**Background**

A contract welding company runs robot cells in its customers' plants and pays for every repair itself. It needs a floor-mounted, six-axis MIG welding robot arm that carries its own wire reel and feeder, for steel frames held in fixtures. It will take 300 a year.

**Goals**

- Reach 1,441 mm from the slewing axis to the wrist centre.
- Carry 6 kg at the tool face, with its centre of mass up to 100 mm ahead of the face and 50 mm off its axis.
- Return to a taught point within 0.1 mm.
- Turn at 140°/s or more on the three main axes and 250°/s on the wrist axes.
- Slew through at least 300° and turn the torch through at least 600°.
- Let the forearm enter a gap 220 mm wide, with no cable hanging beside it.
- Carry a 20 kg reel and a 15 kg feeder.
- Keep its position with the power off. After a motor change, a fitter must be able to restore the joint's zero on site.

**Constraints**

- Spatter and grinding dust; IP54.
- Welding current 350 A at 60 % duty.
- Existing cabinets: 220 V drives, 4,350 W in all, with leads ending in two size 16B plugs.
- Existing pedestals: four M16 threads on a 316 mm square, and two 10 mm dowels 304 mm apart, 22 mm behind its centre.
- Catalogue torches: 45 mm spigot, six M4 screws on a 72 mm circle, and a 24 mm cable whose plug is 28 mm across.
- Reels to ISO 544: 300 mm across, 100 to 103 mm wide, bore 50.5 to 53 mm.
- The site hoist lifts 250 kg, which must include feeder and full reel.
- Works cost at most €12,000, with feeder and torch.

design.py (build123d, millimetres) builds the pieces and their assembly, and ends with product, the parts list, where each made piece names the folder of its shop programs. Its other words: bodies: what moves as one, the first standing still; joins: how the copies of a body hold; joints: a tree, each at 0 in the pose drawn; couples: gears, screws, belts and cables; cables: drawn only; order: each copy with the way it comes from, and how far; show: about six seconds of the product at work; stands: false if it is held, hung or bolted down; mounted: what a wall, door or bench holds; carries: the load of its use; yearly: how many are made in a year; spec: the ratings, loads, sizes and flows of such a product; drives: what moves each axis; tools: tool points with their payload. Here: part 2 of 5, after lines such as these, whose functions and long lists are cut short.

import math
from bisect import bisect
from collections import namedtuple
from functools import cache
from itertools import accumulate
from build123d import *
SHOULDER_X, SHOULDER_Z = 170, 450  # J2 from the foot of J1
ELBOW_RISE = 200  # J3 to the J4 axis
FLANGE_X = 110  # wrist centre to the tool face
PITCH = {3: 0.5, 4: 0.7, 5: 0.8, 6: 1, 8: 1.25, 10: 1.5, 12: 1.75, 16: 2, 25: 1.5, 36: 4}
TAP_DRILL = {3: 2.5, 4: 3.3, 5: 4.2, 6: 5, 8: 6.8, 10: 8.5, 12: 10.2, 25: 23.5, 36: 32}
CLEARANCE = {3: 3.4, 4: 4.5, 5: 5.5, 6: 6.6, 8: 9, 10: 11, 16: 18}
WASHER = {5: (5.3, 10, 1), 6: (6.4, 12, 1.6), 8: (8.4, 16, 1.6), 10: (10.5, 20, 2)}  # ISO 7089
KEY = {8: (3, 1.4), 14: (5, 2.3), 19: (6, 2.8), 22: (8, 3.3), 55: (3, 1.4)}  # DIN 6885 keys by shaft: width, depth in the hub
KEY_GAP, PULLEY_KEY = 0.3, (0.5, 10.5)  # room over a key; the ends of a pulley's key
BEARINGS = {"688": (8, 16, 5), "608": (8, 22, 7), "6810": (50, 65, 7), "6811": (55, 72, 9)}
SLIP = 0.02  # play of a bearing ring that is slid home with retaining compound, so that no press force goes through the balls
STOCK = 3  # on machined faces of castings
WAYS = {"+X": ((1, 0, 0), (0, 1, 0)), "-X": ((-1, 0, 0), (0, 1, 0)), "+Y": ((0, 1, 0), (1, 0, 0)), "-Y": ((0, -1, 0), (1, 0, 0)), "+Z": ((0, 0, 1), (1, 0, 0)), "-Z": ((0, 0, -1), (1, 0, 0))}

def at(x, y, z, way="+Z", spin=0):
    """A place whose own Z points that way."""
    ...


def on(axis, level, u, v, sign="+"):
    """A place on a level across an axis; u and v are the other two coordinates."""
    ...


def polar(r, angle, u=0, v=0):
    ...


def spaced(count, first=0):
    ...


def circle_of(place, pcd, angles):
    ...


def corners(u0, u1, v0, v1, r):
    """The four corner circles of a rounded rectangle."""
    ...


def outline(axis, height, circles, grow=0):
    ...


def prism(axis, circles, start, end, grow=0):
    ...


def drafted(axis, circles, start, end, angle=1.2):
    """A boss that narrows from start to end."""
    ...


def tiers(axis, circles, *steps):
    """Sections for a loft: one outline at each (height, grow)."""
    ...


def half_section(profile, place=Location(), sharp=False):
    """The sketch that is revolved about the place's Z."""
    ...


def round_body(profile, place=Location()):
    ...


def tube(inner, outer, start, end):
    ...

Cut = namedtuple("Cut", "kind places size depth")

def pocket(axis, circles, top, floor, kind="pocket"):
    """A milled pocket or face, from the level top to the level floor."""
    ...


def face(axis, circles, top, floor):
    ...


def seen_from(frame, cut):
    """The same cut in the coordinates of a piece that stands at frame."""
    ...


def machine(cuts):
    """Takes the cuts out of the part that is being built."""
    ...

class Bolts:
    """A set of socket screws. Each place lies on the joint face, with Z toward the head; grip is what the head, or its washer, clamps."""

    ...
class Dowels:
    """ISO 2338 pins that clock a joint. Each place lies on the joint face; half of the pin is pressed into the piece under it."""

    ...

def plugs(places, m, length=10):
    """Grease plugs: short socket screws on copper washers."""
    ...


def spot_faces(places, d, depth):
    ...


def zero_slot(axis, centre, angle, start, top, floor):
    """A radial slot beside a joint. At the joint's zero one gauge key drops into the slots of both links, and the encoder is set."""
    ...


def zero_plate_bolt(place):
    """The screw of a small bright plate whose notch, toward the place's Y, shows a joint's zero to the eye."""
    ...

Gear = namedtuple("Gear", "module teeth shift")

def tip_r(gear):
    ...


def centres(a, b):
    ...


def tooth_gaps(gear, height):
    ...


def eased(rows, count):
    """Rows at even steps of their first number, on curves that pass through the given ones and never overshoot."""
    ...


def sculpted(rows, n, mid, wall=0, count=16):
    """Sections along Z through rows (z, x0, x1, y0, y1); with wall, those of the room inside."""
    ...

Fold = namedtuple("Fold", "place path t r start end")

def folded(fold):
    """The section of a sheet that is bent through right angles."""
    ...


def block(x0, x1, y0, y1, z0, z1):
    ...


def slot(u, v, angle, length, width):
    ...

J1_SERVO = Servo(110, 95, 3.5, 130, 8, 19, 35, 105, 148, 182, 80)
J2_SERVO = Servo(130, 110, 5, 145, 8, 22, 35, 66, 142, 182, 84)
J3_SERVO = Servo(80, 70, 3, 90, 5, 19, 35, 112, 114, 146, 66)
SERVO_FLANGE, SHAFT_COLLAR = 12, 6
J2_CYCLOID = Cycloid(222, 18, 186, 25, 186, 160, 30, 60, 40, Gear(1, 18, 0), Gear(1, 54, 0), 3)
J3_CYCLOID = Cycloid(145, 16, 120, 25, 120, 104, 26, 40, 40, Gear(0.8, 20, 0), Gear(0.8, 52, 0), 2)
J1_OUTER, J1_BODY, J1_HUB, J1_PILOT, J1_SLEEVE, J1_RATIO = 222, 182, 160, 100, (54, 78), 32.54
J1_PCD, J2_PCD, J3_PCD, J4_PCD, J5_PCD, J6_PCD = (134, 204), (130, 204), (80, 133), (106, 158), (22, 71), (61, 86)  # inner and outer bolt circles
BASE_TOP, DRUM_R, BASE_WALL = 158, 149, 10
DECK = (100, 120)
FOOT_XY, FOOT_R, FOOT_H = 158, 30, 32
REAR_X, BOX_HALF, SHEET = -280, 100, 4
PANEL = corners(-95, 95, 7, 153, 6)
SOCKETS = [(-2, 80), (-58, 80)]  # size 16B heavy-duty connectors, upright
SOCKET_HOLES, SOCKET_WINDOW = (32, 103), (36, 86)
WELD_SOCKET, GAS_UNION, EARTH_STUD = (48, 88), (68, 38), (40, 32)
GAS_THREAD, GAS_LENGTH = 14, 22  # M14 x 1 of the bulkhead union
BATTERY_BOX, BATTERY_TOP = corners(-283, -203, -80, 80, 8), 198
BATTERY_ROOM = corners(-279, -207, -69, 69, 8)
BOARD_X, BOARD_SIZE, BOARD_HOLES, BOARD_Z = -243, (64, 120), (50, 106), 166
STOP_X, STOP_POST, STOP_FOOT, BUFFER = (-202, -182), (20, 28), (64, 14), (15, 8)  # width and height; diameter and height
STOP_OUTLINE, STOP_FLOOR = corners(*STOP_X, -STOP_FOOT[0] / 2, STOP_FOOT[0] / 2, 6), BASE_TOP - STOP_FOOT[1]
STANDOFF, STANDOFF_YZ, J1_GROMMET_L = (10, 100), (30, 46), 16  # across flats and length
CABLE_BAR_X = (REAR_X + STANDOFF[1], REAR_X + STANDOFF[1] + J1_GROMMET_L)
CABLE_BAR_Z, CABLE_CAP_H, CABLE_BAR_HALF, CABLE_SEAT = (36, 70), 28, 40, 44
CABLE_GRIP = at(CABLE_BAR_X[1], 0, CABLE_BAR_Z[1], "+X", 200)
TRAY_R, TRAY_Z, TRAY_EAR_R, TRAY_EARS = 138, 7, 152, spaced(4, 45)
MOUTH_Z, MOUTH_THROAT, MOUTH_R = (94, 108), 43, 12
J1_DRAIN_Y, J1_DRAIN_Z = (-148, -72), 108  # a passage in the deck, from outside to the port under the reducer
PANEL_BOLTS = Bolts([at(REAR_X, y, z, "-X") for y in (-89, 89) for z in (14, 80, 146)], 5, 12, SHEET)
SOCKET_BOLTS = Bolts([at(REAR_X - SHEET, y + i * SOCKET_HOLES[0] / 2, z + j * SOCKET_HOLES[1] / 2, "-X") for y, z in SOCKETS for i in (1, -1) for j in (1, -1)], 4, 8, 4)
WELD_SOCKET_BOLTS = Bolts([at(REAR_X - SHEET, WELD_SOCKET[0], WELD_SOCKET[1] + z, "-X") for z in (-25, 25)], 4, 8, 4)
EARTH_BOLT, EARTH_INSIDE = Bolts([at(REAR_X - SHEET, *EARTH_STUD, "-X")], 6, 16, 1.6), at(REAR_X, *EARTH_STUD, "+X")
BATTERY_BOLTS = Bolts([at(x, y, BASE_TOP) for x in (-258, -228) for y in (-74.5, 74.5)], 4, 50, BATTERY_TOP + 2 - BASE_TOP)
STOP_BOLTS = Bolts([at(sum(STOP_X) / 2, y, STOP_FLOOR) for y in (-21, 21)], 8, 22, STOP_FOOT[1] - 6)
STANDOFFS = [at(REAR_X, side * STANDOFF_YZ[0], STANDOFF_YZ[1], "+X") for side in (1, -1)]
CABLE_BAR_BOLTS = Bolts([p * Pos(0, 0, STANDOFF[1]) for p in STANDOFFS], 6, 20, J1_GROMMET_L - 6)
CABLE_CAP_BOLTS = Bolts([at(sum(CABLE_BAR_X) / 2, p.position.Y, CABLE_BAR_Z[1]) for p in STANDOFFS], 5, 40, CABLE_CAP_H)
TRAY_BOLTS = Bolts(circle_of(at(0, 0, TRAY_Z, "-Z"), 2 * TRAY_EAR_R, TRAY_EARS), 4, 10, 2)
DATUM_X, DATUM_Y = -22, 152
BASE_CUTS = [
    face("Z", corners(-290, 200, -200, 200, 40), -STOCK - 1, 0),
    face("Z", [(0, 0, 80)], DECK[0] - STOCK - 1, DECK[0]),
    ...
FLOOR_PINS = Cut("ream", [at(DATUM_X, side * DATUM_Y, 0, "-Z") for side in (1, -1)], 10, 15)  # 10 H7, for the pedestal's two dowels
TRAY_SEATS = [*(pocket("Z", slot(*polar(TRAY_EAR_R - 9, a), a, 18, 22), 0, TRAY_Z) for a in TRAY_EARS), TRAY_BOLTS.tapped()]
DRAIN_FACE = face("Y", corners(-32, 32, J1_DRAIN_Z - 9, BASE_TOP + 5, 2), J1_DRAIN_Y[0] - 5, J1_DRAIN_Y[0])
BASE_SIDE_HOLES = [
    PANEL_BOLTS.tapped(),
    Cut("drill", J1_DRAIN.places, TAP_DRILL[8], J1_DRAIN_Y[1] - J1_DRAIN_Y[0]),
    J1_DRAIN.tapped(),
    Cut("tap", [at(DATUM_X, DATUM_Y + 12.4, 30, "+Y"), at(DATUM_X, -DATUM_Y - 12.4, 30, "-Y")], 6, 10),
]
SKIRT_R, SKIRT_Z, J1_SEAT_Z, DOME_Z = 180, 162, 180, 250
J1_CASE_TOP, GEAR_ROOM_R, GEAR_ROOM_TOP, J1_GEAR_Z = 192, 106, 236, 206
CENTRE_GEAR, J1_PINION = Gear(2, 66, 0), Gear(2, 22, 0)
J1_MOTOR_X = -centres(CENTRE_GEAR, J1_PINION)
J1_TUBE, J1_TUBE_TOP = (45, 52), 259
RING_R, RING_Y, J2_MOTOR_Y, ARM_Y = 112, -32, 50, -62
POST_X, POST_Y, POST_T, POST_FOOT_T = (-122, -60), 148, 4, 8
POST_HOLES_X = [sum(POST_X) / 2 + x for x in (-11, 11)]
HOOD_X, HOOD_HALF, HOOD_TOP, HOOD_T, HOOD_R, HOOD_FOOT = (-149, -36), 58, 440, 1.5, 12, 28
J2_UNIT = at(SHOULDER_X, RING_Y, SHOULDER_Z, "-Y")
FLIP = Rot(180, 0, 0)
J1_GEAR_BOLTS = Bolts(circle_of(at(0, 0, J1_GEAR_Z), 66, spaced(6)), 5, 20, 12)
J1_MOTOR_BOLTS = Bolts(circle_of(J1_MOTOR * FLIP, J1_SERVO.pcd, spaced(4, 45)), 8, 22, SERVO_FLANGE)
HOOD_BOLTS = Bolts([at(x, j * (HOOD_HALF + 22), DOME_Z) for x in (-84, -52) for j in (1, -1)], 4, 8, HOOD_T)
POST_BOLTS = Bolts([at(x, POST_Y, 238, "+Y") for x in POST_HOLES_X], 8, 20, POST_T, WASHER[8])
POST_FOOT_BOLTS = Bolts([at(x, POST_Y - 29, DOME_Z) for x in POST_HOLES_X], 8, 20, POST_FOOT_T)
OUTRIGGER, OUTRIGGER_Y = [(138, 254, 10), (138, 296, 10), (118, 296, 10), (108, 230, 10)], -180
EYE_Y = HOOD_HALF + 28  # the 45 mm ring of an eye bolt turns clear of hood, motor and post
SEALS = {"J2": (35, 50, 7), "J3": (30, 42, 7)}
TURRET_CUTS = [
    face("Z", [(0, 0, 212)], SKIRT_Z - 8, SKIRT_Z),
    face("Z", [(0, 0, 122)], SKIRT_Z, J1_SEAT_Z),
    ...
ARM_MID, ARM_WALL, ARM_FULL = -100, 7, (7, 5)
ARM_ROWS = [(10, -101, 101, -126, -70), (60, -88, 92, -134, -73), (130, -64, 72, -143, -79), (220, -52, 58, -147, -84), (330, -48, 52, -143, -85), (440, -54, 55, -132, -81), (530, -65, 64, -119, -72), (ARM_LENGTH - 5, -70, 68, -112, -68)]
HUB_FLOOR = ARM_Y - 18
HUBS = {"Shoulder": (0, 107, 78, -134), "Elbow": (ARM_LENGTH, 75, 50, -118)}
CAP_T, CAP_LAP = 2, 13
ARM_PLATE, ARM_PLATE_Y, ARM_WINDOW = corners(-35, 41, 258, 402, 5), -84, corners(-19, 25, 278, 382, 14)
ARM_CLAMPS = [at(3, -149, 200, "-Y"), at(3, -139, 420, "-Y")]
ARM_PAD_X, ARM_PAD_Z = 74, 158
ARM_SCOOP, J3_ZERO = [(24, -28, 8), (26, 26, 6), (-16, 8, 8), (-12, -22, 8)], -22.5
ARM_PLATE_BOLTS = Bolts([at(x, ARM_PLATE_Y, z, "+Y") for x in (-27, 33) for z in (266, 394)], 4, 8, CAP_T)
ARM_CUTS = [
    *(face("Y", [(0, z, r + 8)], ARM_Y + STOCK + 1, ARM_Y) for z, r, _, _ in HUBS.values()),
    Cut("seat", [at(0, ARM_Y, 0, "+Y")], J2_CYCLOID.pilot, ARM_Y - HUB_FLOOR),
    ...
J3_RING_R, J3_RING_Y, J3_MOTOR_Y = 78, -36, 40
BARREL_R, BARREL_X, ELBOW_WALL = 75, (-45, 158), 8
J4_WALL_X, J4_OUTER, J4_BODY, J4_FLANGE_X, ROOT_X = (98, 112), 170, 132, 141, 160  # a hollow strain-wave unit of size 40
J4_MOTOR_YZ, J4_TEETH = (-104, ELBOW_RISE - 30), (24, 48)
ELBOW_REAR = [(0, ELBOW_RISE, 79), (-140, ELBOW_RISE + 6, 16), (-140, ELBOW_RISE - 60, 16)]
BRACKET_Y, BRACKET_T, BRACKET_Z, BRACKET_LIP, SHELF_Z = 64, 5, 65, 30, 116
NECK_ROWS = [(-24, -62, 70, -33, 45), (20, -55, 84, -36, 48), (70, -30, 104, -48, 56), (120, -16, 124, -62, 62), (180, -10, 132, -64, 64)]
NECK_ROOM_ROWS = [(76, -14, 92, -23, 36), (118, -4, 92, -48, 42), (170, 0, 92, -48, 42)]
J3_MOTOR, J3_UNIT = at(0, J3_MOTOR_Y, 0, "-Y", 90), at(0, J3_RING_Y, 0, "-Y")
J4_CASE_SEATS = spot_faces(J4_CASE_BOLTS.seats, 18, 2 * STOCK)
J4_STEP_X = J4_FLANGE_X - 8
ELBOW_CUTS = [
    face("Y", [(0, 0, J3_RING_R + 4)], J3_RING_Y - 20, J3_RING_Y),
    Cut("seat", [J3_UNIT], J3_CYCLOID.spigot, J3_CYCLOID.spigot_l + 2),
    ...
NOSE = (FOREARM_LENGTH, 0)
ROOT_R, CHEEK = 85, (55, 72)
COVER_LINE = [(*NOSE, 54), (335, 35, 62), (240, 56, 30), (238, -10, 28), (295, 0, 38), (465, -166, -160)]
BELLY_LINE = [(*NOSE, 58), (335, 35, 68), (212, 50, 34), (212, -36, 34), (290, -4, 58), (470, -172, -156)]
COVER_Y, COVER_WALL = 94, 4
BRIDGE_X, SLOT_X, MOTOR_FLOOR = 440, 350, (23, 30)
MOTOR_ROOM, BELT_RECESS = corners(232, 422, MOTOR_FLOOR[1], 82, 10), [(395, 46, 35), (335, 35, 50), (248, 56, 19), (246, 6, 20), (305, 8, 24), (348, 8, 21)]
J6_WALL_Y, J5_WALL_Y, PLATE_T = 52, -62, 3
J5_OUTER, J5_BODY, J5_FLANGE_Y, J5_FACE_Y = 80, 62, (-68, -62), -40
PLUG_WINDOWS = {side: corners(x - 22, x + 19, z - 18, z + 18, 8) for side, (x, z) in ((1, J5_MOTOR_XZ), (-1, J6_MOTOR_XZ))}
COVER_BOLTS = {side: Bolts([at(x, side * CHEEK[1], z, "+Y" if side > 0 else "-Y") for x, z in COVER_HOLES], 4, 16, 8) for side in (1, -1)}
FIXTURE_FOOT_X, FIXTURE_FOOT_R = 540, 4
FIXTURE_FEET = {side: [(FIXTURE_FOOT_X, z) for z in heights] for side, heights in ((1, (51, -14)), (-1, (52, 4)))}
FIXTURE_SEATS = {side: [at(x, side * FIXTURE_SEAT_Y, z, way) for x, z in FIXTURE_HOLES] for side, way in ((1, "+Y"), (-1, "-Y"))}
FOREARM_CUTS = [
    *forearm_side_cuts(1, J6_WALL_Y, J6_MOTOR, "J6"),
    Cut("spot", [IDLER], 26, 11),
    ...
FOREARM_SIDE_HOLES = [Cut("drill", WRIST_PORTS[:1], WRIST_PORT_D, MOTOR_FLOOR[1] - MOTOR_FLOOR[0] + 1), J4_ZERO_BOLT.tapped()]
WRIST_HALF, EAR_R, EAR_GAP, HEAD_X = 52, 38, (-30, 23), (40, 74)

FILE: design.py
WRIST_SIDE = [(0, 0, EAR_R), (HEAD_X[1] - 20, -WRIST_HALF + 12, 12), (HEAD_X[1] + 8, -WRIST_HALF + 4, 4), (HEAD_X[1] + 8, WRIST_HALF - 4, 4), (HEAD_X[1] - 20, WRIST_HALF - 12, 12)]
WRIST_FACE = corners(-WRIST_HALF, WRIST_HALF, -WRIST_HALF, WRIST_HALF, 18)
# J6 ends in a flat strain-wave unit of the large-bore FBS series, size 25, which has no cup or hat. Belts, mitres and spur gears lie before it: they carry the motor's 0.32 N m, and their play is 1.7 arcmin at the flange
RING_GEAR, J6_PINION, MITRE = Gear(0.8, 67, 0), Gear(0.8, 27, 0), Gear(1, 18, 0)
J6_OUTER, J6_BODY, J6_OUTPUT, J6_SLEEVE = 93, 78, 70, (41, 45)
J6_UNIT_X, J6_CASE_X, J6_FLANGE_T, J6_RING_X = (47, 100), 57, 6, 90
PINION_Y, MITRE_BACK = centres(RING_GEAR, J6_PINION), 19
WRIST_WALL_X, RING_GEAR_X, J6_FRONT_X, GEAR_ROOM_D = 45, (48, 55), 96, 60
PINION_BEARING_X = (MITRE_BACK, 39)
GUIDE_BUSH, BUSH_SEAT, EAR_BORE = (38, 40), 42, 32
TRUNNION_END, TRUNNION_SINK = 72.5, 4  # the screws' heads lie in the collar, clear of the bearing's journal
TOOL_RECESS, TOOL_PCD = 45, 62  # tool face: 45 H7 recess, six M4 and a 4 H7 pin hole
INSULATOR_T, TORCH_D = 10, 86
NECK_START, NECK_STRAIGHT, NECK_R, NECK_ANGLE, NECK_D, NOZZLE_L = 300, 112, 70, 31, 17, 68

J5_OUTPUT_BOLTS = Bolts(circle_of(at(0, J5_FACE_Y, 0, "+Y"), J5_PCD[0], spaced(8)), 4, 16, EAR_GAP[0] - J5_FACE_Y)  # they go in straight, through the other ear
TRUNNION_BOLTS = Bolts(circle_of(at(0, WRIST_HALF, 0, "+Y"), 40, spaced(4, 45)), 4, 25, TRUNNION_END - WRIST_HALF - TRUNNION_SINK)
J6_HOUSING_BOLTS = Bolts([at(HEAD_X[1], y, z, "+X") for y in (-39, 39) for z in (-39, 39)], 5, 30, J6_FRONT_X - HEAD_X[1] - 2)
J6_CASE_BOLTS = Bolts(circle_of(at(HEAD_X[1], 0, 0, "+X"), J6_PCD[1], spaced(8, 22.5)), 3, 12, J6_FLANGE_T)
J6_OUTPUT_BOLTS = Bolts(circle_of(at(J6_UNIT_X[1], 0, 0, "+X"), J6_PCD[0], spaced(6, 45)), 3, 12, FLANGE_X - J6_UNIT_X[1] - 4)
INSULATOR_BOLTS = Bolts(circle_of(at(FLANGE_X, 0, 0, "+X"), TOOL_PCD, spaced(6, 30)), 4, 10, INSULATOR_T - 6)
TORCH_BOLTS = Bolts(circle_of(at(FLANGE_X + INSULATOR_T, 0, 0, "+X"), 72, spaced(6)), 4, 45, 37)
WRIST_PLUGS = plugs([at(51, 0, WRIST_HALF - 7), at(0, PINION_Y, EAR_R - 7)], 6, 12)  # grease for the spur gears and for the mitres
J5_OUTPUT_DOWEL, J6_CASE_DOWEL = Dowels([at(20, J5_FACE_Y, 0, "-Y")], 4), Dowels([at(HEAD_X[1], -J6_PCD[1] / 2, 0, "+X")], 3)
J6_OUTPUT_DOWEL, TORCH_DOWEL = Dowels([at(J6_UNIT_X[1], -J6_PCD[0] / 2, 0, "-X")], 3), Dowels([at(FLANGE_X + INSULATOR_T, -29, 0, "+X")], 4)  # the torch's is blind in the insulator
TOOL_PIN = at(FLANGE_X, 0, 0, "+X") * Pos(TOOL_PCD / 2 - 2, 0)
J5_ZERO_XZ, J5_ZERO_Y = (66, -23), WRIST_HALF - 3  # let in, so that its screw passes the fork
J5_ZERO_BOLT, J6_ZERO_BOLT = zero_plate_bolt(on("Y", J5_ZERO_Y, *J5_ZERO_XZ) * Rot(0, 0, 90)), zero_plate_bolt(at(J6_FRONT_X, WRIST_HALF - 5, 0, "+X", 90))

WRIST_CUTS = [
    Cut("seat", [at(0, WRIST_HALF, 0, "+Y")], EAR_BORE, WRIST_HALF - EAR_GAP[1] - 1),
    Cut("spot", [at(0, EAR_GAP[1] + 1, 0, "+Y")], EAR_BORE - 1.5, 2),
    TRUNNION_BOLTS.tapped(),
    Cut("spot", [at(0, -WRIST_HALF, 0, "-Y")], J5_BODY + 2, WRIST_HALF + J5_FACE_Y),
    Cut("seat", [at(0, J5_FACE_Y, 0, "-Y")], 12, 10),
    Cut("drill", [p * FLIP for p in J5_OUTPUT_BOLTS.places], CLEARANCE[J5_OUTPUT_BOLTS.m], J5_OUTPUT_BOLTS.grip),
    J5_OUTPUT_DOWEL.seat(),
    zero_slot("Y", (0, 0), 0, 53, -WRIST_HALF, -WRIST_HALF + 3),
    pocket("Y", [(J5_ZERO_XZ[0] + u, J5_ZERO_XZ[1] + v, r) for u, v, r in corners(-5, 5, -10.5, 10.5, 2.5)], WRIST_HALF, J5_ZERO_Y),
    J5_ZERO_BOLT.tapped(),
    Cut("seat", [at(HEAD_X[1], 0, 0, "+X")], J6_BODY, HEAD_X[1] - J6_CASE_X + 0.5),
    Cut("spot", [at(J6_CASE_X - 0.5, 0, 0, "+X")], GEAR_ROOM_D, J6_CASE_X - 0.5 - WRIST_WALL_X),
    Cut("seat", [at(WRIST_WALL_X, 0, 0, "+X")], BUSH_SEAT, WRIST_WALL_X + 6 - HEAD_X[0]),
    Cut("spot", [at(HEAD_X[1], PINION_Y, 0, "+X")], 24.5, HEAD_X[1] - RING_GEAR_X[0] + 1.5),
    Cut("seat", [at(RING_GEAR_X[0] - 1.5, PINION_Y, 0, "+X")], BEARINGS["608"][1] + SLIP, RING_GEAR_X[0] - 1.5 - PINION_BEARING_X[0]),
    Cut("drill", [at(PINION_BEARING_X[0], PINION_Y, 0, "+X")], 20, PINION_BEARING_X[0] - 4),
    J6_CASE_BOLTS.tapped(),
    J6_CASE_DOWEL.seat(),
    J6_HOUSING_BOLTS.tapped(),
    spot_faces(WRIST_PLUGS.places, 11, 11),
    WRIST_PLUGS.tapped(15.5),
]

# ---------------------------------------------------------------- wire spool and feeder

SPOOL_XZ, SPOOL_D, SPOOL_Y, SPOOL_BORE, DRIVE_PIN_R = (-136, 540), 300, (173, 276), 52, 44.5  # ISO 544 S300 reel: 100 to 103 wide, bore 50.5 to 53
POST_Z, POST_DEPTH = (228, 566), 44  # the feeder swings past on its inner side
SPOOL_PLATE_T, GUARD_R, GUARD_T, GUARD_DEPTH = 5, 166, 3, 108
SPOOL_PLATE_Y = POST_Y + POST_T
CONDUIT_ANGLE, CONDUIT_REACH, CONDUIT_TAB = 151, 250, 96
SPINDLE_D, HUB_D, HUB_Y, HUB_STEP = 20, 50, (SPOOL_Y[0] - 6, SPOOL_Y[0] + 98), SPOOL_Y[0] + 56
CAP_THREAD, CAP_STUB, CAP_HOLLOW, CAP_GRIP = 36, 22, 22, (60, 12)  # the cap is a hand nut, screwed into the hub
# The lock nut on the spindle sets the drag, 75 N as drawn, and a snap ring inside the spring keeps the hub on
Coil = namedtuple("Coil", "wire outer coils free fitted")
DRAG_SPRING, DRAG_WASHER, SPINDLE_WASHER = Coil(2.5, 29, 2, 23, 16), (20, 28, 2), (10.5, 30, 2.5)
DRAG_Y = (HUB_STEP + DRAG_WASHER[2], HUB_STEP + DRAG_WASHER[2] + DRAG_SPRING.fitted)
SNAP_RING, SNAP_RING_Y = (19.2, 22.7, 1.2), DRAG_Y[0] + 0.3
SPOOL = at(SPOOL_XZ[0], 0, SPOOL_XZ[1], "+Y")
SPOOL_PLATE_BOLTS = Bolts([at(x, SPOOL_PLATE_Y, z, "-Y") for x in POST_HOLES_X for z in (490, 550)], 5, 10, POST_T, WASHER[5])
GUARD_BOLTS = Bolts(circle_of(SPOOL * Pos(0, 0, SPOOL_PLATE_Y + SPOOL_PLATE_T), 84, spaced(3, 60)), 5, 8, GUARD_T, WASHER[5])
SPINDLE_BOLT = Bolts([SPOOL * Pos(0, 0, SPOOL_PLATE_Y + SPOOL_PLATE_T) * FLIP], 10, 20, SPOOL_PLATE_T)
DRIVE_PIN = at(-DRIVE_PIN_R, 0, HUB_Y[0])
SHELF_X, SHELF_Y = (-330, -96), -50
FEEDER_X, FEEDER_GEARBOX, FEEDER_SLIDE = (-304, -170), (-296, 190), 30
# The welding lead and the gas hose come up through a notch in the shelf into an insulated terminal box on the feeder's back
TERMINAL_BOX, LINE_Y = (24, 40, 140, 178), {"welding": -8, "gas": 8}  # depth, width, bottom and top
FEEDER_INLETS = {name: (FEEDER_X[0] - TERMINAL_BOX[0] / 2, y, TERMINAL_BOX[2]) for name, y in LINE_Y.items()}
LINE_NOTCH = pocket("Z", corners(SHELF_X[0] - 10, -278, -17, 17, 6), SHELF_Z, SHELF_Z - BRACKET_T)
# The feeder is live: it stands on a laminate plate, and its screws have insulating bushes. They slide in slots, which sets the torch cable's slack
FEEDER_Z, FEEDER_BUSH, FEEDER_COLLAR = SHELF_Z + 8, (6.2, 9, 11), (18, 3)
FEEDER_BOLTS = Bolts([at(x, y, FEEDER_Z, "-Z") for x in (-280, -195) for y in (-30, 30)], 6, 30, FEEDER_Z - SHELF_Z + BRACKET_T + FEEDER_COLLAR[1], WASHER[6])
FEEDER_SLOTS = [pocket("Z", slot(p.position.X + FEEDER_SLIDE / 2 - 5, p.position.Y, 0, FEEDER_SLIDE, FEEDER_BUSH[1] + 0.5), SHELF_Z, SHELF_Z - BRACKET_T) for p in FEEDER_BOLTS.places]
FEEDER_PLATE, FEEDER_PLATE_CUTS = corners(FEEDER_X[0] - 2, FEEDER_X[1] + 2, -47, 47, 6), [Cut("drill", [p * FLIP for p in FEEDER_BOLTS.places], FEEDER_BUSH[1] + 0.2, FEEDER_Z - SHELF_Z)]


# ================================================================ castings


def finished(skin, rooms, cuts):
    with BuildPart() as part:
        add(skin)
        for room in rooms:
            add(room, mode=Mode.SUBTRACT)
        machine(cuts)
    return part.part


GUSSET = [(-STOCK, 130, 21), (24, 128, 20.3), (48, 100, 19.5), (80, 82, 18.7), (138, 64, 17.4), (146, 60, 11)]  # height, reach, half width


@cache
def base_skin():
    low, high = -STOCK, BASE_TOP + STOCK
    with BuildPart() as part:
        loft(tiers("Z", [(0, 0, DRUM_R)], (low, 3.5), (high, 0)))
        loft(tiers("Z", corners(REAR_X - 2, -40, -BOX_HALF, BOX_HALF, 8), (low, 3.2), (high, 0)))  # connector box
        for angle in spaced(4, 45):
            foot = [(*polar(FOOT_XY * math.sqrt(2), angle), FOOT_R), (*polar(112, angle), 56)]
            loft(tiers("Z", foot, (low, 1), (FOOT_H - 3, 0), (FOOT_H, -3)), ruled=True)
        for i, j in ((1, 1), (1, -1), (-1, 1), (-1, -1)):
            loft([outline("Z", z, [(i * x, j * (118 + 0.22 * x), r), (i * 54, j * 130, r), (i * (x + 4 if i < 0 else 70), j * 100, r)][:: i * j]) for z, x, r in GUSSET], ruled=True)
        for side in (1, -1):
            loft(tiers("Z", [(DATUM_X, side * DATUM_Y, 12), (DATUM_X, side * 130, 16)], (low, 1), (40, 0), (44, -4)), ruled=True)  # datum lug
    return part.part


@cache
def base_rooms():
    inner = DRUM_R - BASE_WALL
    with BuildPart() as under:
        revolve(half_section([(0, -STOCK), (inner + 3, -STOCK), (inner, DECK[0] - 8), (inner - 10, DECK[0] + 2), (82, DECK[0] + 2), (77, DECK[0] - STOCK), (J1_PILOT / 2 - STOCK, DECK[0] - STOCK), (J1_PILOT / 2 - STOCK, DECK[1] + STOCK), (82, DECK[1] + STOCK), (88, DECK[1] - 4), (inner - 8, DECK[1] - 4), (inner, DECK[1] + 4), (inner, BASE_TOP + STOCK), (0, BASE_TOP + STOCK)], sharp=True))
        extrude(outline("Z", -STOCK, corners(REAR_X + 16, -90, -BOX_HALF + 9, BOX_HALF - 9, 10)), DECK[0])
        extrude(outline("Z", -STOCK, corners(REAR_X + 16, -162, -BOX_HALF + 9.5, BOX_HALF - 9.5, 10)), BASE_TOP - 12 + STOCK)
        extrude(outline("X", REAR_X - 8, corners(-82, 82, 20, 138, 8)), 30)  # window behind the panel
        add(drafted("Z", corners(STOP_X[0] - 8, -150, -40, 40, 8), BASE_TOP - 10, STOP_FLOOR - 16, 2), mode=Mode.SUBTRACT)  # metal under the J1 stop
        add(prism("Y", [(0, J1_DRAIN_Z, 9.5)], J1_DRAIN_Y[0], J1_DRAIN_Y[1]), mode=Mode.SUBTRACT)  # rib round the drain
    return [under.part]


def make_base():
    return finished(base_skin(), base_rooms(), [*BASE_CUTS, FLOOR_PINS, *TRAY_SEATS, DRAIN_FACE, *BASE_SIDE_HOLES])


def column(rear, front, top, lean, r=14):
    """The turret's column, seen along J2."""
    return [(front - r, 204, r), (front + lean - r, top - r, r), (rear + 14 + r, top - r, r), (rear + r, 204, r)]


COLUMN = [(-56, 56, 160, 345, 36), (-30, 44, 172, 385, 68), (0, 36, 177, 400, 80), (30, 38, 171, 372, 50), (62, 40, 153, 346, 22), (92, 42, 126, 338, 7), (109, 48, 100, 328, 0)]


@cache
def turret_skin():
    ring = [(SHOULDER_X, SHOULDER_Z, RING_R), (125, 290, 66)]
    boss = corners(SHOULDER_X - 70, SHOULDER_X + 70, SHOULDER_Z - 70, SHOULDER_Z + 70, 14)
    with BuildPart() as part:
        revolve(half_section([(0, SKIRT_Z - 7), (SKIRT_R - 3, SKIRT_Z - STOCK), (SKIRT_R, SKIRT_Z + 3), (SKIRT_R, 187), (SKIRT_R - 4, 192), (171, 193), (169, 202), (164, 207), (143, 228), (139, 245), (131, DOME_Z + 1), (20, DOME_Z + 4.4), (0, DOME_Z + 4.4)], sharp=True))
        loft([outline("Y", y, column(*sizes)) for y, *sizes in eased(COLUMN, 16)])
        loft(tiers("Y", ring, (RING_Y - STOCK, -1), (0, 0), (3, -0.5), (7, -5)), ruled=True)  # J2 housing
        add(drafted("Y", boss, 2, J2_MOTOR_Y + STOCK, 2))  # J2 motor boss
        pad = corners(-153, -40, 200, DOME_Z + 5, 6)
        add([drafted("Y", pad, 0, y) for y in (-EYE_Y - 15, EYE_Y + 15)])  # pad for the J1 motor and the lifting eyes
        add(drafted("Y", corners(POST_X[0] + 2, POST_X[1] - 2, 222, DOME_Z + 6, 7), 0, POST_Y + STOCK))  # lug for the spool post
        loft(tiers("Y", corners(SHOULDER_X - 14, SHOULDER_X + 30, SHOULDER_Z + 98, SHOULDER_Z + RING_R + 7, 4), (RING_Y - STOCK + 0.5, -0.8), (0, 0), (2, -0.5)), ruled=True)  # pad for the J2 zero slot
        add(drafted("Y", OUTRIGGER, -20, OUTRIGGER_Y - STOCK))
        lug = [(188, SKIRT_Z + 6, 10), (192, 270, 14), (150, 280, 10), (150, SKIRT_Z + 12, 10)]
        loft(tiers("Y", lug, (-12, -3), (-9, -0.3), (0, 0), (9, -0.3), (12, -3)), ruled=True)  # J1 stop lug
    return part.part


@cache
def turret_rooms():
    low = SKIRT_Z - 8
    with BuildPart() as under:
        revolve(half_section([(0, low), (168, low), (168, 180), (158, 196), (133, 220), (127, 238), (120, 238), (116, 232), (116, J1_SEAT_Z - STOCK), (J1_BODY / 2 - STOCK, J1_SEAT_Z - STOCK), (J1_BODY / 2 - STOCK, 204), (95, 211), (GEAR_ROOM_R, 216), (GEAR_ROOM_R, GEAR_ROOM_TOP - 6), (GEAR_ROOM_R - 6, GEAR_ROOM_TOP), (0, GEAR_ROOM_TOP)], sharp=True))
        add(prism("Z", corners(-200, -111, -34, 34, 10), J1_SEAT_Z + 3, 260), mode=Mode.SUBTRACT)  # metal round the J1 pinion
        add([round_body([(0, 0), (10, 0), (9, -21), (0, -21)], p) for p in J1_MOTOR_BOLTS.places if p.position.X > J1_MOTOR_X], mode=Mode.SUBTRACT)  # keeps the motor's screws out of the grease
        hollow = [(-44, 72, 160, 318, 26), (-12, 58, 176, 330, 32), (-1, 56, 179, 342, 35), (10, 54, 182, 373, 44), (28, 54, 175, 358, 32), (60, 56, 147, 332, 14), (94, 58, 112, 322, 2)]
        loft([outline("Y", y, [(u, max(v, 256), r) for u, v, r in column(*sizes, 8)]) for y, *sizes in hollow], ruled=True)  # inside of the column
        add(prism("Z", [(*polar(138, 25), 14), (*polar(140, -10), 14)], 185, 262))  # its neck to the skirt's room
    with BuildPart() as seat:
        add(round_body([(0, STOCK + 1), (J2_CYCLOID.spigot / 2 - STOCK, STOCK + 1), (J2_CYCLOID.spigot / 2 - STOCK, 2 - J2_CYCLOID.spigot_l), (0, 2 - J2_CYCLOID.spigot_l)], J2_UNIT))
        loft(tiers("Y", corners(SHOULDER_X - 57, SHOULDER_X + 57, SHOULDER_Z - 57, SHOULDER_Z + 57, 18), (-12, 0), (20, -1), (26, -7)), ruled=True)  # inside of the motor boss
    return [under.part, seat.part]


def make_turret():
    return finished(turret_skin(), turret_rooms(), TURRET_CUTS)


def hub_profile(radius, pocket_r, outer):
    """A hub of the lower arm, about its axis, toward the outer side."""
    rim = pocket_r + CAP_LAP + 1
    return [(0, -ARM_Y - STOCK), (radius - 4, -ARM_Y - STOCK), (radius - 1, -ARM_Y + 4), (radius, -ARM_MID), (radius - 1.5, -ARM_MID + 8), (radius - 6, -outer - 9), (rim, -outer - 1), (rim - 0.5, -outer + STOCK), (0, -outer + STOCK)]


@cache
def arm_skin():
    with BuildPart() as part:
        loft(sculpted(ARM_ROWS, ARM_FULL, ARM_MID))
        for z, *sizes in HUBS.values():
            add(round_body(hub_profile(*sizes), at(0, 0, z, "-Y")))
        loft(tiers("Y", ARM_PLATE, (ARM_MID + 2, 1.5), (ARM_PLATE_Y + 2, 1)))  # land for the plate
        for place in ARM_CLAMPS:
            _, y, z = place.position
            loft(tiers("Y", corners(-26, 32, z - 14, z + 14, 8), (ARM_MID - 10, 1.5), (y - 2, 0)))
        loft(tiers("Y", corners(40, ARM_PAD_X + 2, ARM_PAD_Z - 24, ARM_PAD_Z + 24, 5), (-129, -1), (ARM_MID, 0), (-90, -0.6)), ruled=True)  # pad on the front
        loft([Pos(0, -77.5, 478) * Rot(-6, 0, 0) * section for section in tiers("Y", ARM_SCOOP, (-2, 0), (3, 6))], mode=Mode.SUBTRACT)  # scoop under the elbow
    return part.part


@cache
def arm_rooms():
    rows = [(50, -70, 74, -128, -75), *ARM_ROWS[2:-2], (560, -44, 44, -114, -77)]
    with BuildPart() as part:
        loft(sculpted(rows, (4, 4), ARM_MID, ARM_WALL, 12))
        for z, _, r, y in HUBS.values():
            add(round_body([(0, -HUB_FLOOR + 2), (r - 3, -HUB_FLOOR + 2), (r, -HUB_FLOOR + 5), (r, -y + 14), (0, -y + 14)], at(0, 0, z, "-Y")))
        add(prism("Y", ARM_WINDOW, ARM_MID, ARM_PLATE_Y + 6))
        for place in ARM_CLAMPS:  # metal behind the tapped holes
            _, y, z = place.position
            add(prism("Y", corners(-27, 33, z - 9, z + 9, 8), y, y + 19), mode=Mode.SUBTRACT)
        for place in ARM_PLATE_BOLTS.places:
            add(round_body([(0, 1), (8, 1), (7, -14), (0, -14)], place), mode=Mode.SUBTRACT)
    return [part.part]


def make_lower_arm():
    return finished(arm_skin(), arm_rooms(), ARM_CUTS)


J4_AXIS = at(0, 0, ELBOW_RISE, "+X")

@cache
def elbow_skin():
    rear, front = BARREL_X[0] - STOCK, BARREL_X[1] + STOCK
    bulge = corners(rear + 2, 156, ELBOW_RISE - 76, ELBOW_RISE + 16, 24)
    with BuildPart() as part:
        add(round_body([(0, rear - 7), (BARREL_R + 4, rear), (BARREL_R + 4, rear + 20), (BARREL_R, rear + 26), (BARREL_R, 84), (88, 122), (92, 140), (91, front), (0, front + 8)], J4_AXIS))
        loft(sculpted(NECK_ROWS, (6, 6), 0, count=8))
        add(round_body([(0, J3_RING_Y - STOCK), (J3_RING_R - 1, J3_RING_Y - STOCK), (J3_RING_R, 0), (J3_RING_R - 1.5, 38), (J3_RING_R - 6, 43), (0, 43)], at(0, 0, 0, "+Y")))
        loft(tiers("Y", [(-10, -22, 52), (-46, -12, 26)], (30, 0), (62, -1), (66, -4)), ruled=True)  # guard lip under the motor
        add(drafted("Y", corners(-47, 56, -43, 60, 12), 70, J3_MOTOR_Y + STOCK + 0.5, 2), mode=Mode.SUBTRACT)
        loft(tiers("Y", bulge, (0, 2.2), (-136, 0), (-148, -5), (-153, -14)), ruled=True)  # J4 motor housing
        loft(tiers("Y", corners(118, 198, 138, 192, 14), (-112, 0.6), (-160, -0.6), (-166, -6)), ruled=True)  # conduit inlet
        add(prism("X", ELBOW_REAR, rear - 5, rear + 25, -0.5) & drafted("Y", corners(rear - 2.8, rear + 19.5, 100, 300, 5), 0, -170, 1))  # rear flange
        loft(tiers("X", [(0, ELBOW_RISE, 95), (0, 82, 16)], (112, -8), (120, 0), (134, 0), (139, -5)), ruled=True)  # collar
        loft(tiers("Y", [(50, ELBOW_RISE, 36), (100, ELBOW_RISE + 28, 10), (100, ELBOW_RISE - 28, 10)][::-1], (40, 2), (82, 0), (86, -4)), ruled=True)  # side pad
        loft(tiers("Y", corners(-22, 46, 76, 112, 10), (0, 2), (BRACKET_Y + STOCK, 0)))  # pad for the feeder bracket
        loft(tiers("Y", [(-26, -82, 11), (-20, -60, 14)], (-30, -0.6), (0, 0), (14, -0.4)), ruled=True)  # lug under the J3 ring
        loft(tiers("Y", [(*polar(J3_RING_R - 1, J3_ZERO), 6)], (-10, -0.3), (0, 0), (14, -0.4)), ruled=True)  # boss under the slot
        add([drafted("Y", corners(rear + 1, rear + 19, z - 15, z + 15, 5), 20, y) for y, z in ((87, ELBOW_RISE + 24), (68, ELBOW_RISE - 58))])  # lugs on the rear flange
        loft(tiers("Y", corners(190, 203, 147, 183, 5), (-112, 0), (-157, -1)), ruled=True)  # pad on the inlet
    return part.part


@cache
def elbow_rooms():
    rear, front, inner, wall = BARREL_X[0] - 12, BARREL_X[1] + 12, BARREL_R - ELBOW_WALL - 1, J4_WALL_X[0] - STOCK
    with BuildPart() as barrel:
        add(round_body([(0, rear), (inner, rear), (inner, wall - 3), (inner - 3, wall), (36, wall), (36, J4_WALL_X[1] + 9), (J4_BODY / 2 + 4, J4_WALL_X[1] + 9), (J4_BODY / 2 + 4, J4_STEP_X + STOCK), (J4_OUTER / 2 - 2, J4_STEP_X + STOCK), (J4_OUTER / 2 - 2, front), (0, front)], J4_AXIS))
        y, z = J4_MOTOR_YZ
        add(prism("X", corners(y - 37, -30, z - 37, z + 37, 12), rear, J4_WALL_X[0] - 4))
        add(prism("Z", [(102, y, 8), (102, -82, 8), (86, -56, 8), (86, y, 8)], z - 31, 178))  # way of the leads behind the motor's plugs
        add(prism("X", corners(y - 37, -94, z - 32, z + 32, 12), 80, 146))
        add(prism("Y", corners(86, 116, 179, z + 44, 6), -95.5, -64), mode=Mode.SUBTRACT)  # boss for the earth lug
        add(prism("Y", corners(124, 189, 148, 183, 8), -157, -121))
        loft([outline("Z", z, corners(x0, x1, y0, y1, 14)) for z, x0, x1, y0, y1 in NECK_ROOM_ROWS], ruled=True)  # hollow neck
    with BuildPart() as seat:
        add(round_body([(0, 4), (J3_CYCLOID.spigot / 2 - STOCK, 4), (J3_CYCLOID.spigot / 2 - STOCK, -50), (J3_CYCLOID.spigot / 2 - 10, -57), (0, -57)], J3_UNIT))
    return [barrel.part, seat.part]


def make_elbow_housing():
    return finished(elbow_skin(), elbow_rooms(), [*ELBOW_CUTS, J4_CASE_SEATS])


def between(a, b, share):
    return [tuple(p + (q - p) * share for p, q in zip(c, d)) for c, d in zip(a, b)]


@cache
def forearm_skin():
    steps = [(0, 0), (30, 0.1), (50, 0.35), (64, 0.7), (CHEEK[1], 0.98), (CHEEK[1] + STOCK, 1.02)]
    with BuildPart() as part:
        loft([outline("Y", y, between(BELLY_LINE, COVER_LINE, share)) for y, share in [(-y, s) for y, s in steps[:0:-1]] + steps], ruled=True)
        root = round_body([(0, ROOT_X - 8), (ROOT_R, ROOT_X - 8), (ROOT_R, 176), (ROOT_R - 3, 181), (74, 200), (58, 232), (0, 234)], at(0, 0, 0, "+X", 90))
        add([root & drafted("Y", corners(ROOT_X - STOCK - 2, 260, -100, 100, 5), 0, y) for y in (-90, 90)])
        loft(tiers("Y", corners(ROOT_X + 1, ROOT_X + 17, -84, -60, 4), (-12, 0), (-44, -0.8)), ruled=True)  # lug under the root
        add([round_body([(0, 0), (7.5, 0), (8, 10), (0, 10)], place) for seats in FIXTURE_SEATS.values() for place in seats], mode=Mode.SUBTRACT)
        add([drafted("Y", [(*foot, FIXTURE_FOOT_R + 3)], side * CHEEK[1], side * ROOT_R) for side, feet in FIXTURE_FEET.items() for foot in feet])
    return part.part


@cache
def forearm_rooms():
    far = NOSE[0] + 70
    with BuildPart() as fork:
        add(prism("Z", corners(BRIDGE_X, far + 30, -CHEEK[0], CHEEK[0], 28), -90, 110))
        add(prism("Z", [(SLOT_X + 22, 18, 22), (SLOT_X + 22, -18, 22), (BRIDGE_X + 10, -CHEEK[0] + 20, 19.5), (BRIDGE_X + 60, 0, 20), (BRIDGE_X + 10, CHEEK[0] - 20, 19.5)], -90, MOTOR_FLOOR[0]))
        loft([outline("X", x, corners(-44, 44, low, 23.5, 16)) for x, low in ((190, -52), (290, -50), (SLOT_X + 30, -14))], ruled=True)  # way of the torch cable
    with BuildPart() as motors:
        add(prism("Y", MOTOR_ROOM, J5_WALL_Y + 10, J6_WALL_Y - 9))
        add([prism("Y", window, 0, side * (CHEEK[1] + STOCK)) for side, window in PLUG_WINDOWS.items()])
    return [fork.part, motors.part]


def make_forearm():
    return finished(forearm_skin(), forearm_rooms(), FOREARM_CUTS + FOREARM_SIDE_HOLES)


def cover_cuts(side):
    bolts = COVER_BOLTS[side]
    return [face("Y", [(u, v, r + 24) for u, v, r in COVER_LINE[:4]], side * (CHEEK[1] - STOCK - 1), side * CHEEK[1]), bolts.sunk(COVER_Y - CHEEK[1] - bolts.grip), bolts.clear()]


@cache
def cover_skin(side):
    with BuildPart() as part:
        loft(tiers("Y", COVER_LINE, *((side * y, grow) for y, grow in ((CHEEK[1] - 2, 0.1), (80, -0.5), (85, -3), (92, -13), (COVER_Y, -21)))), ruled=True)
    return part.part


@cache
def cover_rooms(side):
    with BuildPart() as part:
        loft(tiers("Y", COVER_LINE, *((side * y, grow) for y, grow in ((CHEEK[1] - 3, -4.3), (79, -4.8), (82, -6.5), (88, -14.5), (COVER_Y - COVER_WALL, -22)))), ruled=True)
        for place in COVER_BOLTS[side].places:
            add(round_body([(0, -4), (6, -4), (7, 22), (0, 22)], place), mode=Mode.SUBTRACT)  # screw boss
    return [part.part]


def make_left_cover():
    return finished(cover_skin(1), cover_rooms(1), cover_cuts(1))


def make_right_cover():
    return finished(cover_skin(-1), cover_rooms(-1), cover_cuts(-1))


# ================================================================ turned, milled and sheet pieces


def turned(profile, cuts=()):
    with BuildPart() as part:
        revolve(half_section(profile), Axis.Z)
        machine(cuts)
    return part.part


def slab(axis, circles, start, end, cuts=()):
    with BuildPart() as part:
        extrude(outline(axis, start, circles), end - start, dir=WAYS["+" + axis][0])
        machine(cuts)
    return part.part


def bent(fold, notches, cuts):
    with BuildPart() as part:
        extrude(folded(fold), fold.end - fold.start, dir=Plane(fold.place).z_dir)
        for notch in notches:
            add(notch, mode=Mode.SUBTRACT)
        machine(cuts)
    return part.part


def geared(profile, gear, span, cuts=(), keyed=None):
    with BuildPart() as part:
        revolve(half_section(profile), Axis.Z)
        extrude(tooth_gaps(gear, span[0] - 0.01), span[1] - span[0] + 0.02, dir=(0, 0, 1), mode=Mode.SUBTRACT)
        if keyed:
            width, depth = KEY[keyed]
            add(block(0, keyed / 2 + depth, -width / 2, width / 2, *KEYWAY_Z), mode=Mode.SUBTRACT)
        machine(cuts)
    return part.part


def key_outline(d, start):
    r = KEY[d][0] / 2
    return [(0, start + PULLEY_KEY[0] + r, r), (0, start + PULLEY_KEY[1] - r, r)]


def key_top(d):
    return d / 2 + KEY[d][1] - KEY_GAP


def keyseat(d, start):
    """In a shaft along Z, for the key of the pulley that starts there."""
    return pocket("X", key_outline(d, start), d / 2, key_top(d) - KEY[d][0])


def key(d, start=0):
    return prism("X", key_outline(d, start), key_top(d) - KEY[d][0], key_top(d))


# ---------------------------------------------------------------- base

PANEL_CUTS = [
    PANEL_BOLTS.clear(),
    *(pocket("X", corners(y - SOCKET_WINDOW[0] / 2, y + SOCKET_WINDOW[0] / 2, z - SOCKET_WINDOW[1] / 2, z + SOCKET_WINDOW[1] / 2, 2), REAR_X - SHEET, REAR_X) for y, z in SOCKETS),
    Cut("spot", [at(REAR_X - SHEET, *WELD_SOCKET, "-X")], 28, SHEET),
    Cut("spot", [at(REAR_X - SHEET, *GAS_UNION, "-X")], GAS_THREAD + 0.5, SHEET),
    *(bolts.tapped(SHEET) for bolts in (SOCKET_BOLTS, WELD_SOCKET_BOLTS, EARTH_BOLT)),
    Cut("tap through", STANDOFFS, CABLE_BAR_BOLTS.m, SHEET),
]
BATTERY_BOX_CUTS = [pocket("Z", BATTERY_ROOM, BATTERY_TOP, BASE_TOP), Cut("drill", [p * Pos(0, 0, BATTERY_TOP - BASE_TOP) for p in BATTERY_BOLTS.places], CLEARANCE[4], BATTERY_TOP - BASE_TOP)]
STOP_TOP = BASE_TOP + STOP_POST[1]
BUFFERS = [at(sum(STOP_X) / 2, side * STOP_POST[0] / 2, STOP_TOP - 11, way) for side, way in ((1, "+Y"), (-1, "-Y"))]
STOP_CUTS = [*(pocket("Z", corners(STOP_X[0] - 12, STOP_X[1] + 12, *sorted((side * STOP_POST[0] / 2, side * 40)), 9), STOP_TOP, BASE_TOP) for side in (1, -1)), STOP_BOLTS.sunk(6), STOP_BOLTS.clear()]
BUFFER_HOLE = Cut("tap through", BUFFERS[:1], 4, STOP_POST[0])
CABLE_BAR, CABLE_CAP = (corners(-CABLE_BAR_HALF, CABLE_BAR_HALF, *span, 2) for span in (CABLE_BAR_Z, (CABLE_BAR_Z[1], CABLE_BAR_Z[1] + CABLE_CAP_H)))
CABLE_BAR_SEAT, CABLE_BAR_HOLES = Cut("spot", [CABLE_GRIP], CABLE_SEAT, J1_GROMMET_L), [CABLE_BAR_BOLTS.sunk(6), CABLE_BAR_BOLTS.clear()]
mouth_top, mouth_rim, mouth_room = DECK[1] - 6.2, J1_PILOT / 2 - 0.2, J1_TUBE[1] / 2 + 1
MOUTH_PROFILE = [(MOUTH_THROAT / 2, MOUTH_Z[0], 0), (40, MOUTH_Z[0], 2), (40, MOUTH_Z[1]), (mouth_rim, MOUTH_Z[1]), (mouth_rim, mouth_top), (mouth_room, mouth_top), (mouth_room, MOUTH_Z[1] - 1), (MOUTH_THROAT / 2, MOUTH_Z[1] - 1, 0)]
BOARD_T, BOARD_R = 1.6, 5
CELL_X, CELL_Y = 14, 22  # the plus contacts of two Keystone 2460 holders
HOLDER_HOLES = [(x + u, CELL_Y - v) for x in (-CELL_X, CELL_X) for u, v in ((6, 2.75), (-6, 49.23))]


def make_connector_plate():
    return slab("X", PANEL, REAR_X - SHEET, REAR_X, PANEL_CUTS)


def make_battery_box():
    return slab("Z", BATTERY_BOX, BASE_TOP, BATTERY_TOP, BATTERY_BOX_CUTS)


def make_battery_lid():
    return slab("Z", BATTERY_BOX, BATTERY_TOP, BATTERY_TOP + CAP_T, [BATTERY_BOLTS.clear()])


def make_battery_board():
    (w, h), (a, b) = BOARD_SIZE, BOARD_HOLES
    return slab("Z", corners(-w / 2, w / 2, -h / 2, h / 2, BOARD_R), 0, BOARD_T, [Cut("drill", [at(i * a / 2, j * b / 2, BOARD_T) for i in (1, -1) for j in (1, -1)], 3.2, BOARD_T), Cut("drill", [at(x, y, BOARD_T) for x, y in HOLDER_HOLES], 2.6, BOARD_T)])


def make_j1_stop():
    return slab("Z", STOP_OUTLINE, STOP_FLOOR, STOP_TOP, [*STOP_CUTS, BUFFER_HOLE])


def make_cable_bar():  # with its cap, it keeps the pull and twist of J1 from the sockets
    return slab("X", CABLE_BAR, *CABLE_BAR_X, [CABLE_BAR_SEAT, *CABLE_BAR_HOLES, CABLE_CAP_BOLTS.tapped()])


def make_cable_cap():
    return slab("X", CABLE_CAP, *CABLE_BAR_X, [CABLE_BAR_SEAT, CABLE_CAP_BOLTS.clear()])


def make_loop_tray():
    with BuildPart() as part:
        with BuildSketch(Plane.XY.offset(TRAY_Z)):
            Circle(TRAY_R)
            with Locations((CABLE_BAR_X[1] / 2, 0)):
                RectangleRounded(-CABLE_BAR_X[1], 2 * BOX_HALF - 50, 10)  # tongue toward the cable bar
            with PolarLocations(TRAY_EAR_R - 10, len(TRAY_EARS), TRAY_EARS[0]):
                SlotCenterToCenter(20, 18)
        extrude(amount=-TRAY_BOLTS.grip)
        machine([TRAY_BOLTS.clear()])
    return part.part


def make_bell_mouth():  # it lies between deck and reducer, and its throat keeps the leads off the end of the guide tube
    with BuildPart() as part:
        revolve(half_section(MOUTH_PROFILE), Axis.Z)
        fillet(part.edges().filter_by(GeomType.CIRCLE).group_by(Axis.Z)[0].sort_by(SortBy.RADIUS)[0], MOUTH_R)
    return part.part


# ---------------------------------------------------------------- J1 to J3: gears and guide tube

KEYWAY_Z, PINION_BORE_END, HUB_CONE = (SHAFT_COLLAR, 33), 37, (5, 7)
CENTRE_GEAR_Z = (J1_GEAR_Z - 2, J1_GEAR_Z + 18)
CENTRE_GEAR_PROFILE = [(J1_SLEEVE[0] / 2, J1_GEAR_Z), (J1_SLEEVE[1] / 2 + 0.02, J1_GEAR_Z), (J1_SLEEVE[1] / 2 + 0.02, CENTRE_GEAR_Z[0]), (tip_r(CENTRE_GEAR), CENTRE_GEAR_Z[0]), (tip_r(CENTRE_GEAR), CENTRE_GEAR_Z[1]), (J1_SLEEVE[0] / 2, CENTRE_GEAR_Z[1])]
CENTRE_GEAR_CUTS = [J1_GEAR_BOLTS.sunk(6), J1_GEAR_BOLTS.clear()]
# Input gears, along the motor shaft: gear, shaft, hub diameter, end of the hub, span of the teeth, end screw and its length
Pinion = namedtuple("Pinion", "gear shaft hub hub_end span m length")
PINIONS = {"J1": Pinion(J1_PINION, J1_SERVO.shaft, 34, 25, (25, 45), 6, 20), "J2": Pinion(J2_CYCLOID.pinion, J2_SERVO.shaft, SEALS["J2"][0], 43, (58, 69), 5, 45), "J3": Pinion(J3_CYCLOID.pinion, J3_SERVO.shaft, SEALS["J3"][0], 41, (52, 63), 5, 40)}
O_GROOVE = (1.6, 2.7)  # for a 2 mm cord: how far the floor lies from the bore, and the width


def o_groove(r, bore, z):
    floor, half = bore / 2 - O_GROOVE[0], O_GROOVE[1] / 2
    return [(r, z - half, 0), (floor, z - half), (floor, z + half), (r, z + half, 0)]


TUBE_RING_Z, tube_r, tube_seat = DECK[1] - 2, J1_TUBE[1] / 2 - 0.15, J1_TUBE[1] / 2 + 0.045  # the O-ring turns in the reducer's hub and keeps the grease in
J1_TUBE_PROFILE = [(J1_TUBE[0] / 2, 108, 1), (tube_r, 108), *o_groove(tube_r, J1_TUBE[1], TUBE_RING_Z), (tube_r, GEAR_ROOM_TOP - 2), (30, GEAR_ROOM_TOP - 2), (30, GEAR_ROOM_TOP + 2), (tube_seat, GEAR_ROOM_TOP + 2), (tube_seat, J1_TUBE_TOP), (J1_TUBE[0] / 2, J1_TUBE_TOP, 1)]


def pinion_profile(p):
    (start, end), neck = p.span, p.gear.module * (p.gear.teeth / 2 - 1.25) - 0.25
    # A long pinion's hub ends in a cone, which leads the seal on and leaves room for the hob
    waist = [(p.hub / 2, p.hub_end - HUB_CONE[1]), (p.hub / 2 - HUB_CONE[0], p.hub_end), (neck, p.hub_end), (neck, start)] if p.hub_end < start else [(p.hub / 2, p.hub_end, 1)]
    return [(p.shaft / 2, SHAFT_COLLAR), (p.hub / 2, SHAFT_COLLAR), *waist, (tip_r(p.gear), start, 0), (tip_r(p.gear), end, 0.3), (CLEARANCE[p.m] / 2, end, 0), (CLEARANCE[p.m] / 2, PINION_BORE_END, 0), (p.shaft / 2, PINION_BORE_END)]


def pinion(name):
    p = PINIONS[name]
    return geared(pinion_profile(p), p.gear, p.span, keyed=p.shaft)


def make_j1_pinion():
    return pinion("J1")


def make_j2_pinion():
    return pinion("J2")


def make_j3_pinion():
    return pinion("J3")


def make_centre_gear():
    return geared(CENTRE_GEAR_PROFILE, CENTRE_GEAR, CENTRE_GEAR_Z, CENTRE_GEAR_CUTS)


def make_j1_guide_tube():
    return turned(J1_TUBE_PROFILE)


# ---------------------------------------------------------------- turret: hood and spool stand

hood_y, hood_z = HOOD_HALF + HOOD_T / 2, DOME_Z + HOOD_T / 2
HOOD = Fold(at(0, 0, 0, "+X"), [(-hood_y - HOOD_FOOT, hood_z), (-hood_y, hood_z), (-hood_y, HOOD_TOP), (hood_y, HOOD_TOP), (hood_y, hood_z), (hood_y + HOOD_FOOT, hood_z)], HOOD_T, HOOD_R, *HOOD_X)
post_x, post_y = (POST_X[0] + POST_T / 2, POST_X[1] - POST_T / 2), POST_Y + POST_T / 2
POST = Fold(Location(), [(post_x[0], SPOOL_PLATE_Y - POST_DEPTH), (post_x[0], post_y), (post_x[1], post_y), (post_x[1], SPOOL_PLATE_Y - POST_DEPTH)], POST_T, POST_T, *POST_Z)
SPOOL_PLATE = SPOOL * Pos(0, 0, SPOOL_PLATE_Y) * Rot(0, 0, -CONDUIT_ANGLE)
SPOOL_ARM_HALF = 24
SPOOL_ARM = Fold(at(0, 0, 0, "-Y"), [(-110, SPOOL_PLATE_T / 2), (CONDUIT_REACH, SPOOL_PLATE_T / 2), (CONDUIT_REACH, CONDUIT_TAB)], SPOOL_PLATE_T, 6, -70, 70)
COUPLING = at(CONDUIT_REACH + SPOOL_PLATE_T / 2, 0, sum(SPOOL_Y) / 2 - SPOOL_PLATE_Y, "+X")
SPOOL_ARM_CUTS = [Cut("spot", [at(0, 0, SPOOL_PLATE_T)], CLEARANCE[10], SPOOL_PLATE_T), Cut("tap through", [COUPLING], 12, SPOOL_PLATE_T), *(seen_from(SPOOL_PLATE, bolts.tapped(SPOOL_PLATE_T)) for bolts in (SPOOL_PLATE_BOLTS, GUARD_BOLTS))]
GUARD_Y, GUARD_GAP = SPOOL_PLATE_Y + SPOOL_PLATE_T, 30
journal_r, STUD_Y = SPINDLE_D / 2 - 0.1, (DRAG_Y[1] - 4, DRAG_Y[1] + 17)
ring_groove = [(journal_r, SNAP_RING_Y, 0), (SNAP_RING[0] / 2, SNAP_RING_Y), (SNAP_RING[0] / 2, SNAP_RING_Y + 1.3), (journal_r, SNAP_RING_Y + 1.3, 0)]
SPINDLE_PROFILE = [(0, GUARD_Y), (18, GUARD_Y), (18, HUB_Y[0]), (journal_r, HUB_Y[0]), *ring_groove, (journal_r, STUD_Y[0]), (5, STUD_Y[0]), (5, STUD_Y[1], 1), (0, STUD_Y[1])]
SPINDLE_CUTS = [seen_from(SPOOL, SPINDLE_BOLT.tapped())]
HUB_THREAD_Y, hub_room = HUB_Y[1] - CAP_STUB - 2, TAP_DRILL[CAP_THREAD] / 2
HUB_PROFILE = [(SPINDLE_D / 2, HUB_Y[0]), (54, HUB_Y[0]), (54, SPOOL_Y[0]), (HUB_D / 2, SPOOL_Y[0]), (HUB_D / 2, HUB_Y[1], 2), (CAP_THREAD / 2, HUB_Y[1], 0), (CAP_THREAD / 2, HUB_THREAD_Y), (hub_room, HUB_THREAD_Y, 0), (hub_room, HUB_STEP), (SPINDLE_D / 2, HUB_STEP)]
HUB_CUTS = [Cut("drill", [DRIVE_PIN * FLIP], 7.9, SPOOL_Y[0] - HUB_Y[0])]
cap_end, cap_relief = SPOOL_Y[1] - CAP_STUB, SPOOL_Y[1] - 1.5 * PITCH[CAP_THREAD]
SPOOL_CAP_PROFILE = [(CAP_HOLLOW / 2, cap_end, 0), (CAP_THREAD / 2, cap_end, 2), (CAP_THREAD / 2, cap_relief, 0), (15, cap_relief), (15, SPOOL_Y[1]), (CAP_GRIP[0] / 2, SPOOL_Y[1]), (CAP_GRIP[0] / 2, SPOOL_Y[1] + CAP_GRIP[1], 2), (0, SPOOL_Y[1] + CAP_GRIP[1]), (0, cap_relief), (CAP_HOLLOW / 2, cap_relief)]


def make_motor_hood():
    return bent(HOOD, [block(HOOD_X[0] - 1, -98, -100, 100, DOME_Z - 1, DOME_Z + HOOD_R + 4)], [HOOD_BOLTS.clear()])


def make_spool_post():
    notches = [block(x - 9, x + 9, 0, SPOOL_Y[0], POST_Z[0] - 1, DOME_Z) for x in POST_X]
    return bent(POST, notches, [POST_BOLTS.clear(), SPOOL_PLATE_BOLTS.clear()])


def make_post_foot():  # welded into the channel, it takes the reel's overhang off the web
    return slab("Z", corners(POST_X[0] + POST_T, POST_X[1] - POST_T, SPOOL_PLATE_Y - POST_DEPTH + 1, POST_Y, POST_T), DOME_Z, DOME_Z + POST_FOOT_T, [POST_FOOT_BOLTS.clear()])


def make_spool_arm():
    with BuildPart() as part:
        add(bent(SPOOL_ARM, [], []))
        plan = [(-44, 36, 20), (-74, -16, 16), (0, 0, 54), (170, -SPOOL_ARM_HALF + 8, 8), (170, SPOOL_ARM_HALF - 8, 8)]
        add(prism("Z", plan, -1, 120) + block(160, 300, -SPOOL_ARM_HALF, SPOOL_ARM_HALF, -1, 120), mode=Mode.INTERSECT)
        machine(SPOOL_ARM_CUTS)
    return part.part


def make_guard_disc():
    reliefs = Cut("drill", [p * Pos(0, 0, -SPOOL_PLATE_T) for p in SPOOL_PLATE_BOLTS.places], 7, GUARD_T)  # for the tips of the spool arm's screws
    return slab("Z", [(0, 0, GUARD_R + 2)], GUARD_Y, GUARD_Y + GUARD_T, [Cut("spot", [at(0, 0, GUARD_Y + GUARD_T)], 40, GUARD_T), *(seen_from(SPOOL, cut) for cut in (GUARD_BOLTS.clear(), reliefs))])


def make_guard_band():
    with BuildPart() as part:
        revolve(half_section(tube(2 * (GUARD_R - GUARD_T), 2 * GUARD_R, 0, GUARD_DEPTH), sharp=True), Axis.Z, 360 - GUARD_GAP)
    return part.part


def make_spool_spindle():
    return turned(SPINDLE_PROFILE, SPINDLE_CUTS)


def make_spool_hub():
    return turned(HUB_PROFILE, HUB_CUTS)


def make_spool_cap():
    return turned(SPOOL_CAP_PROFILE)


def make_drag_spring():
    return turned([(r, z, 0) for r, z in tube(DRAG_SPRING.outer - 2 * DRAG_SPRING.wire, DRAG_SPRING.outer, 0, DRAG_SPRING.fitted)])
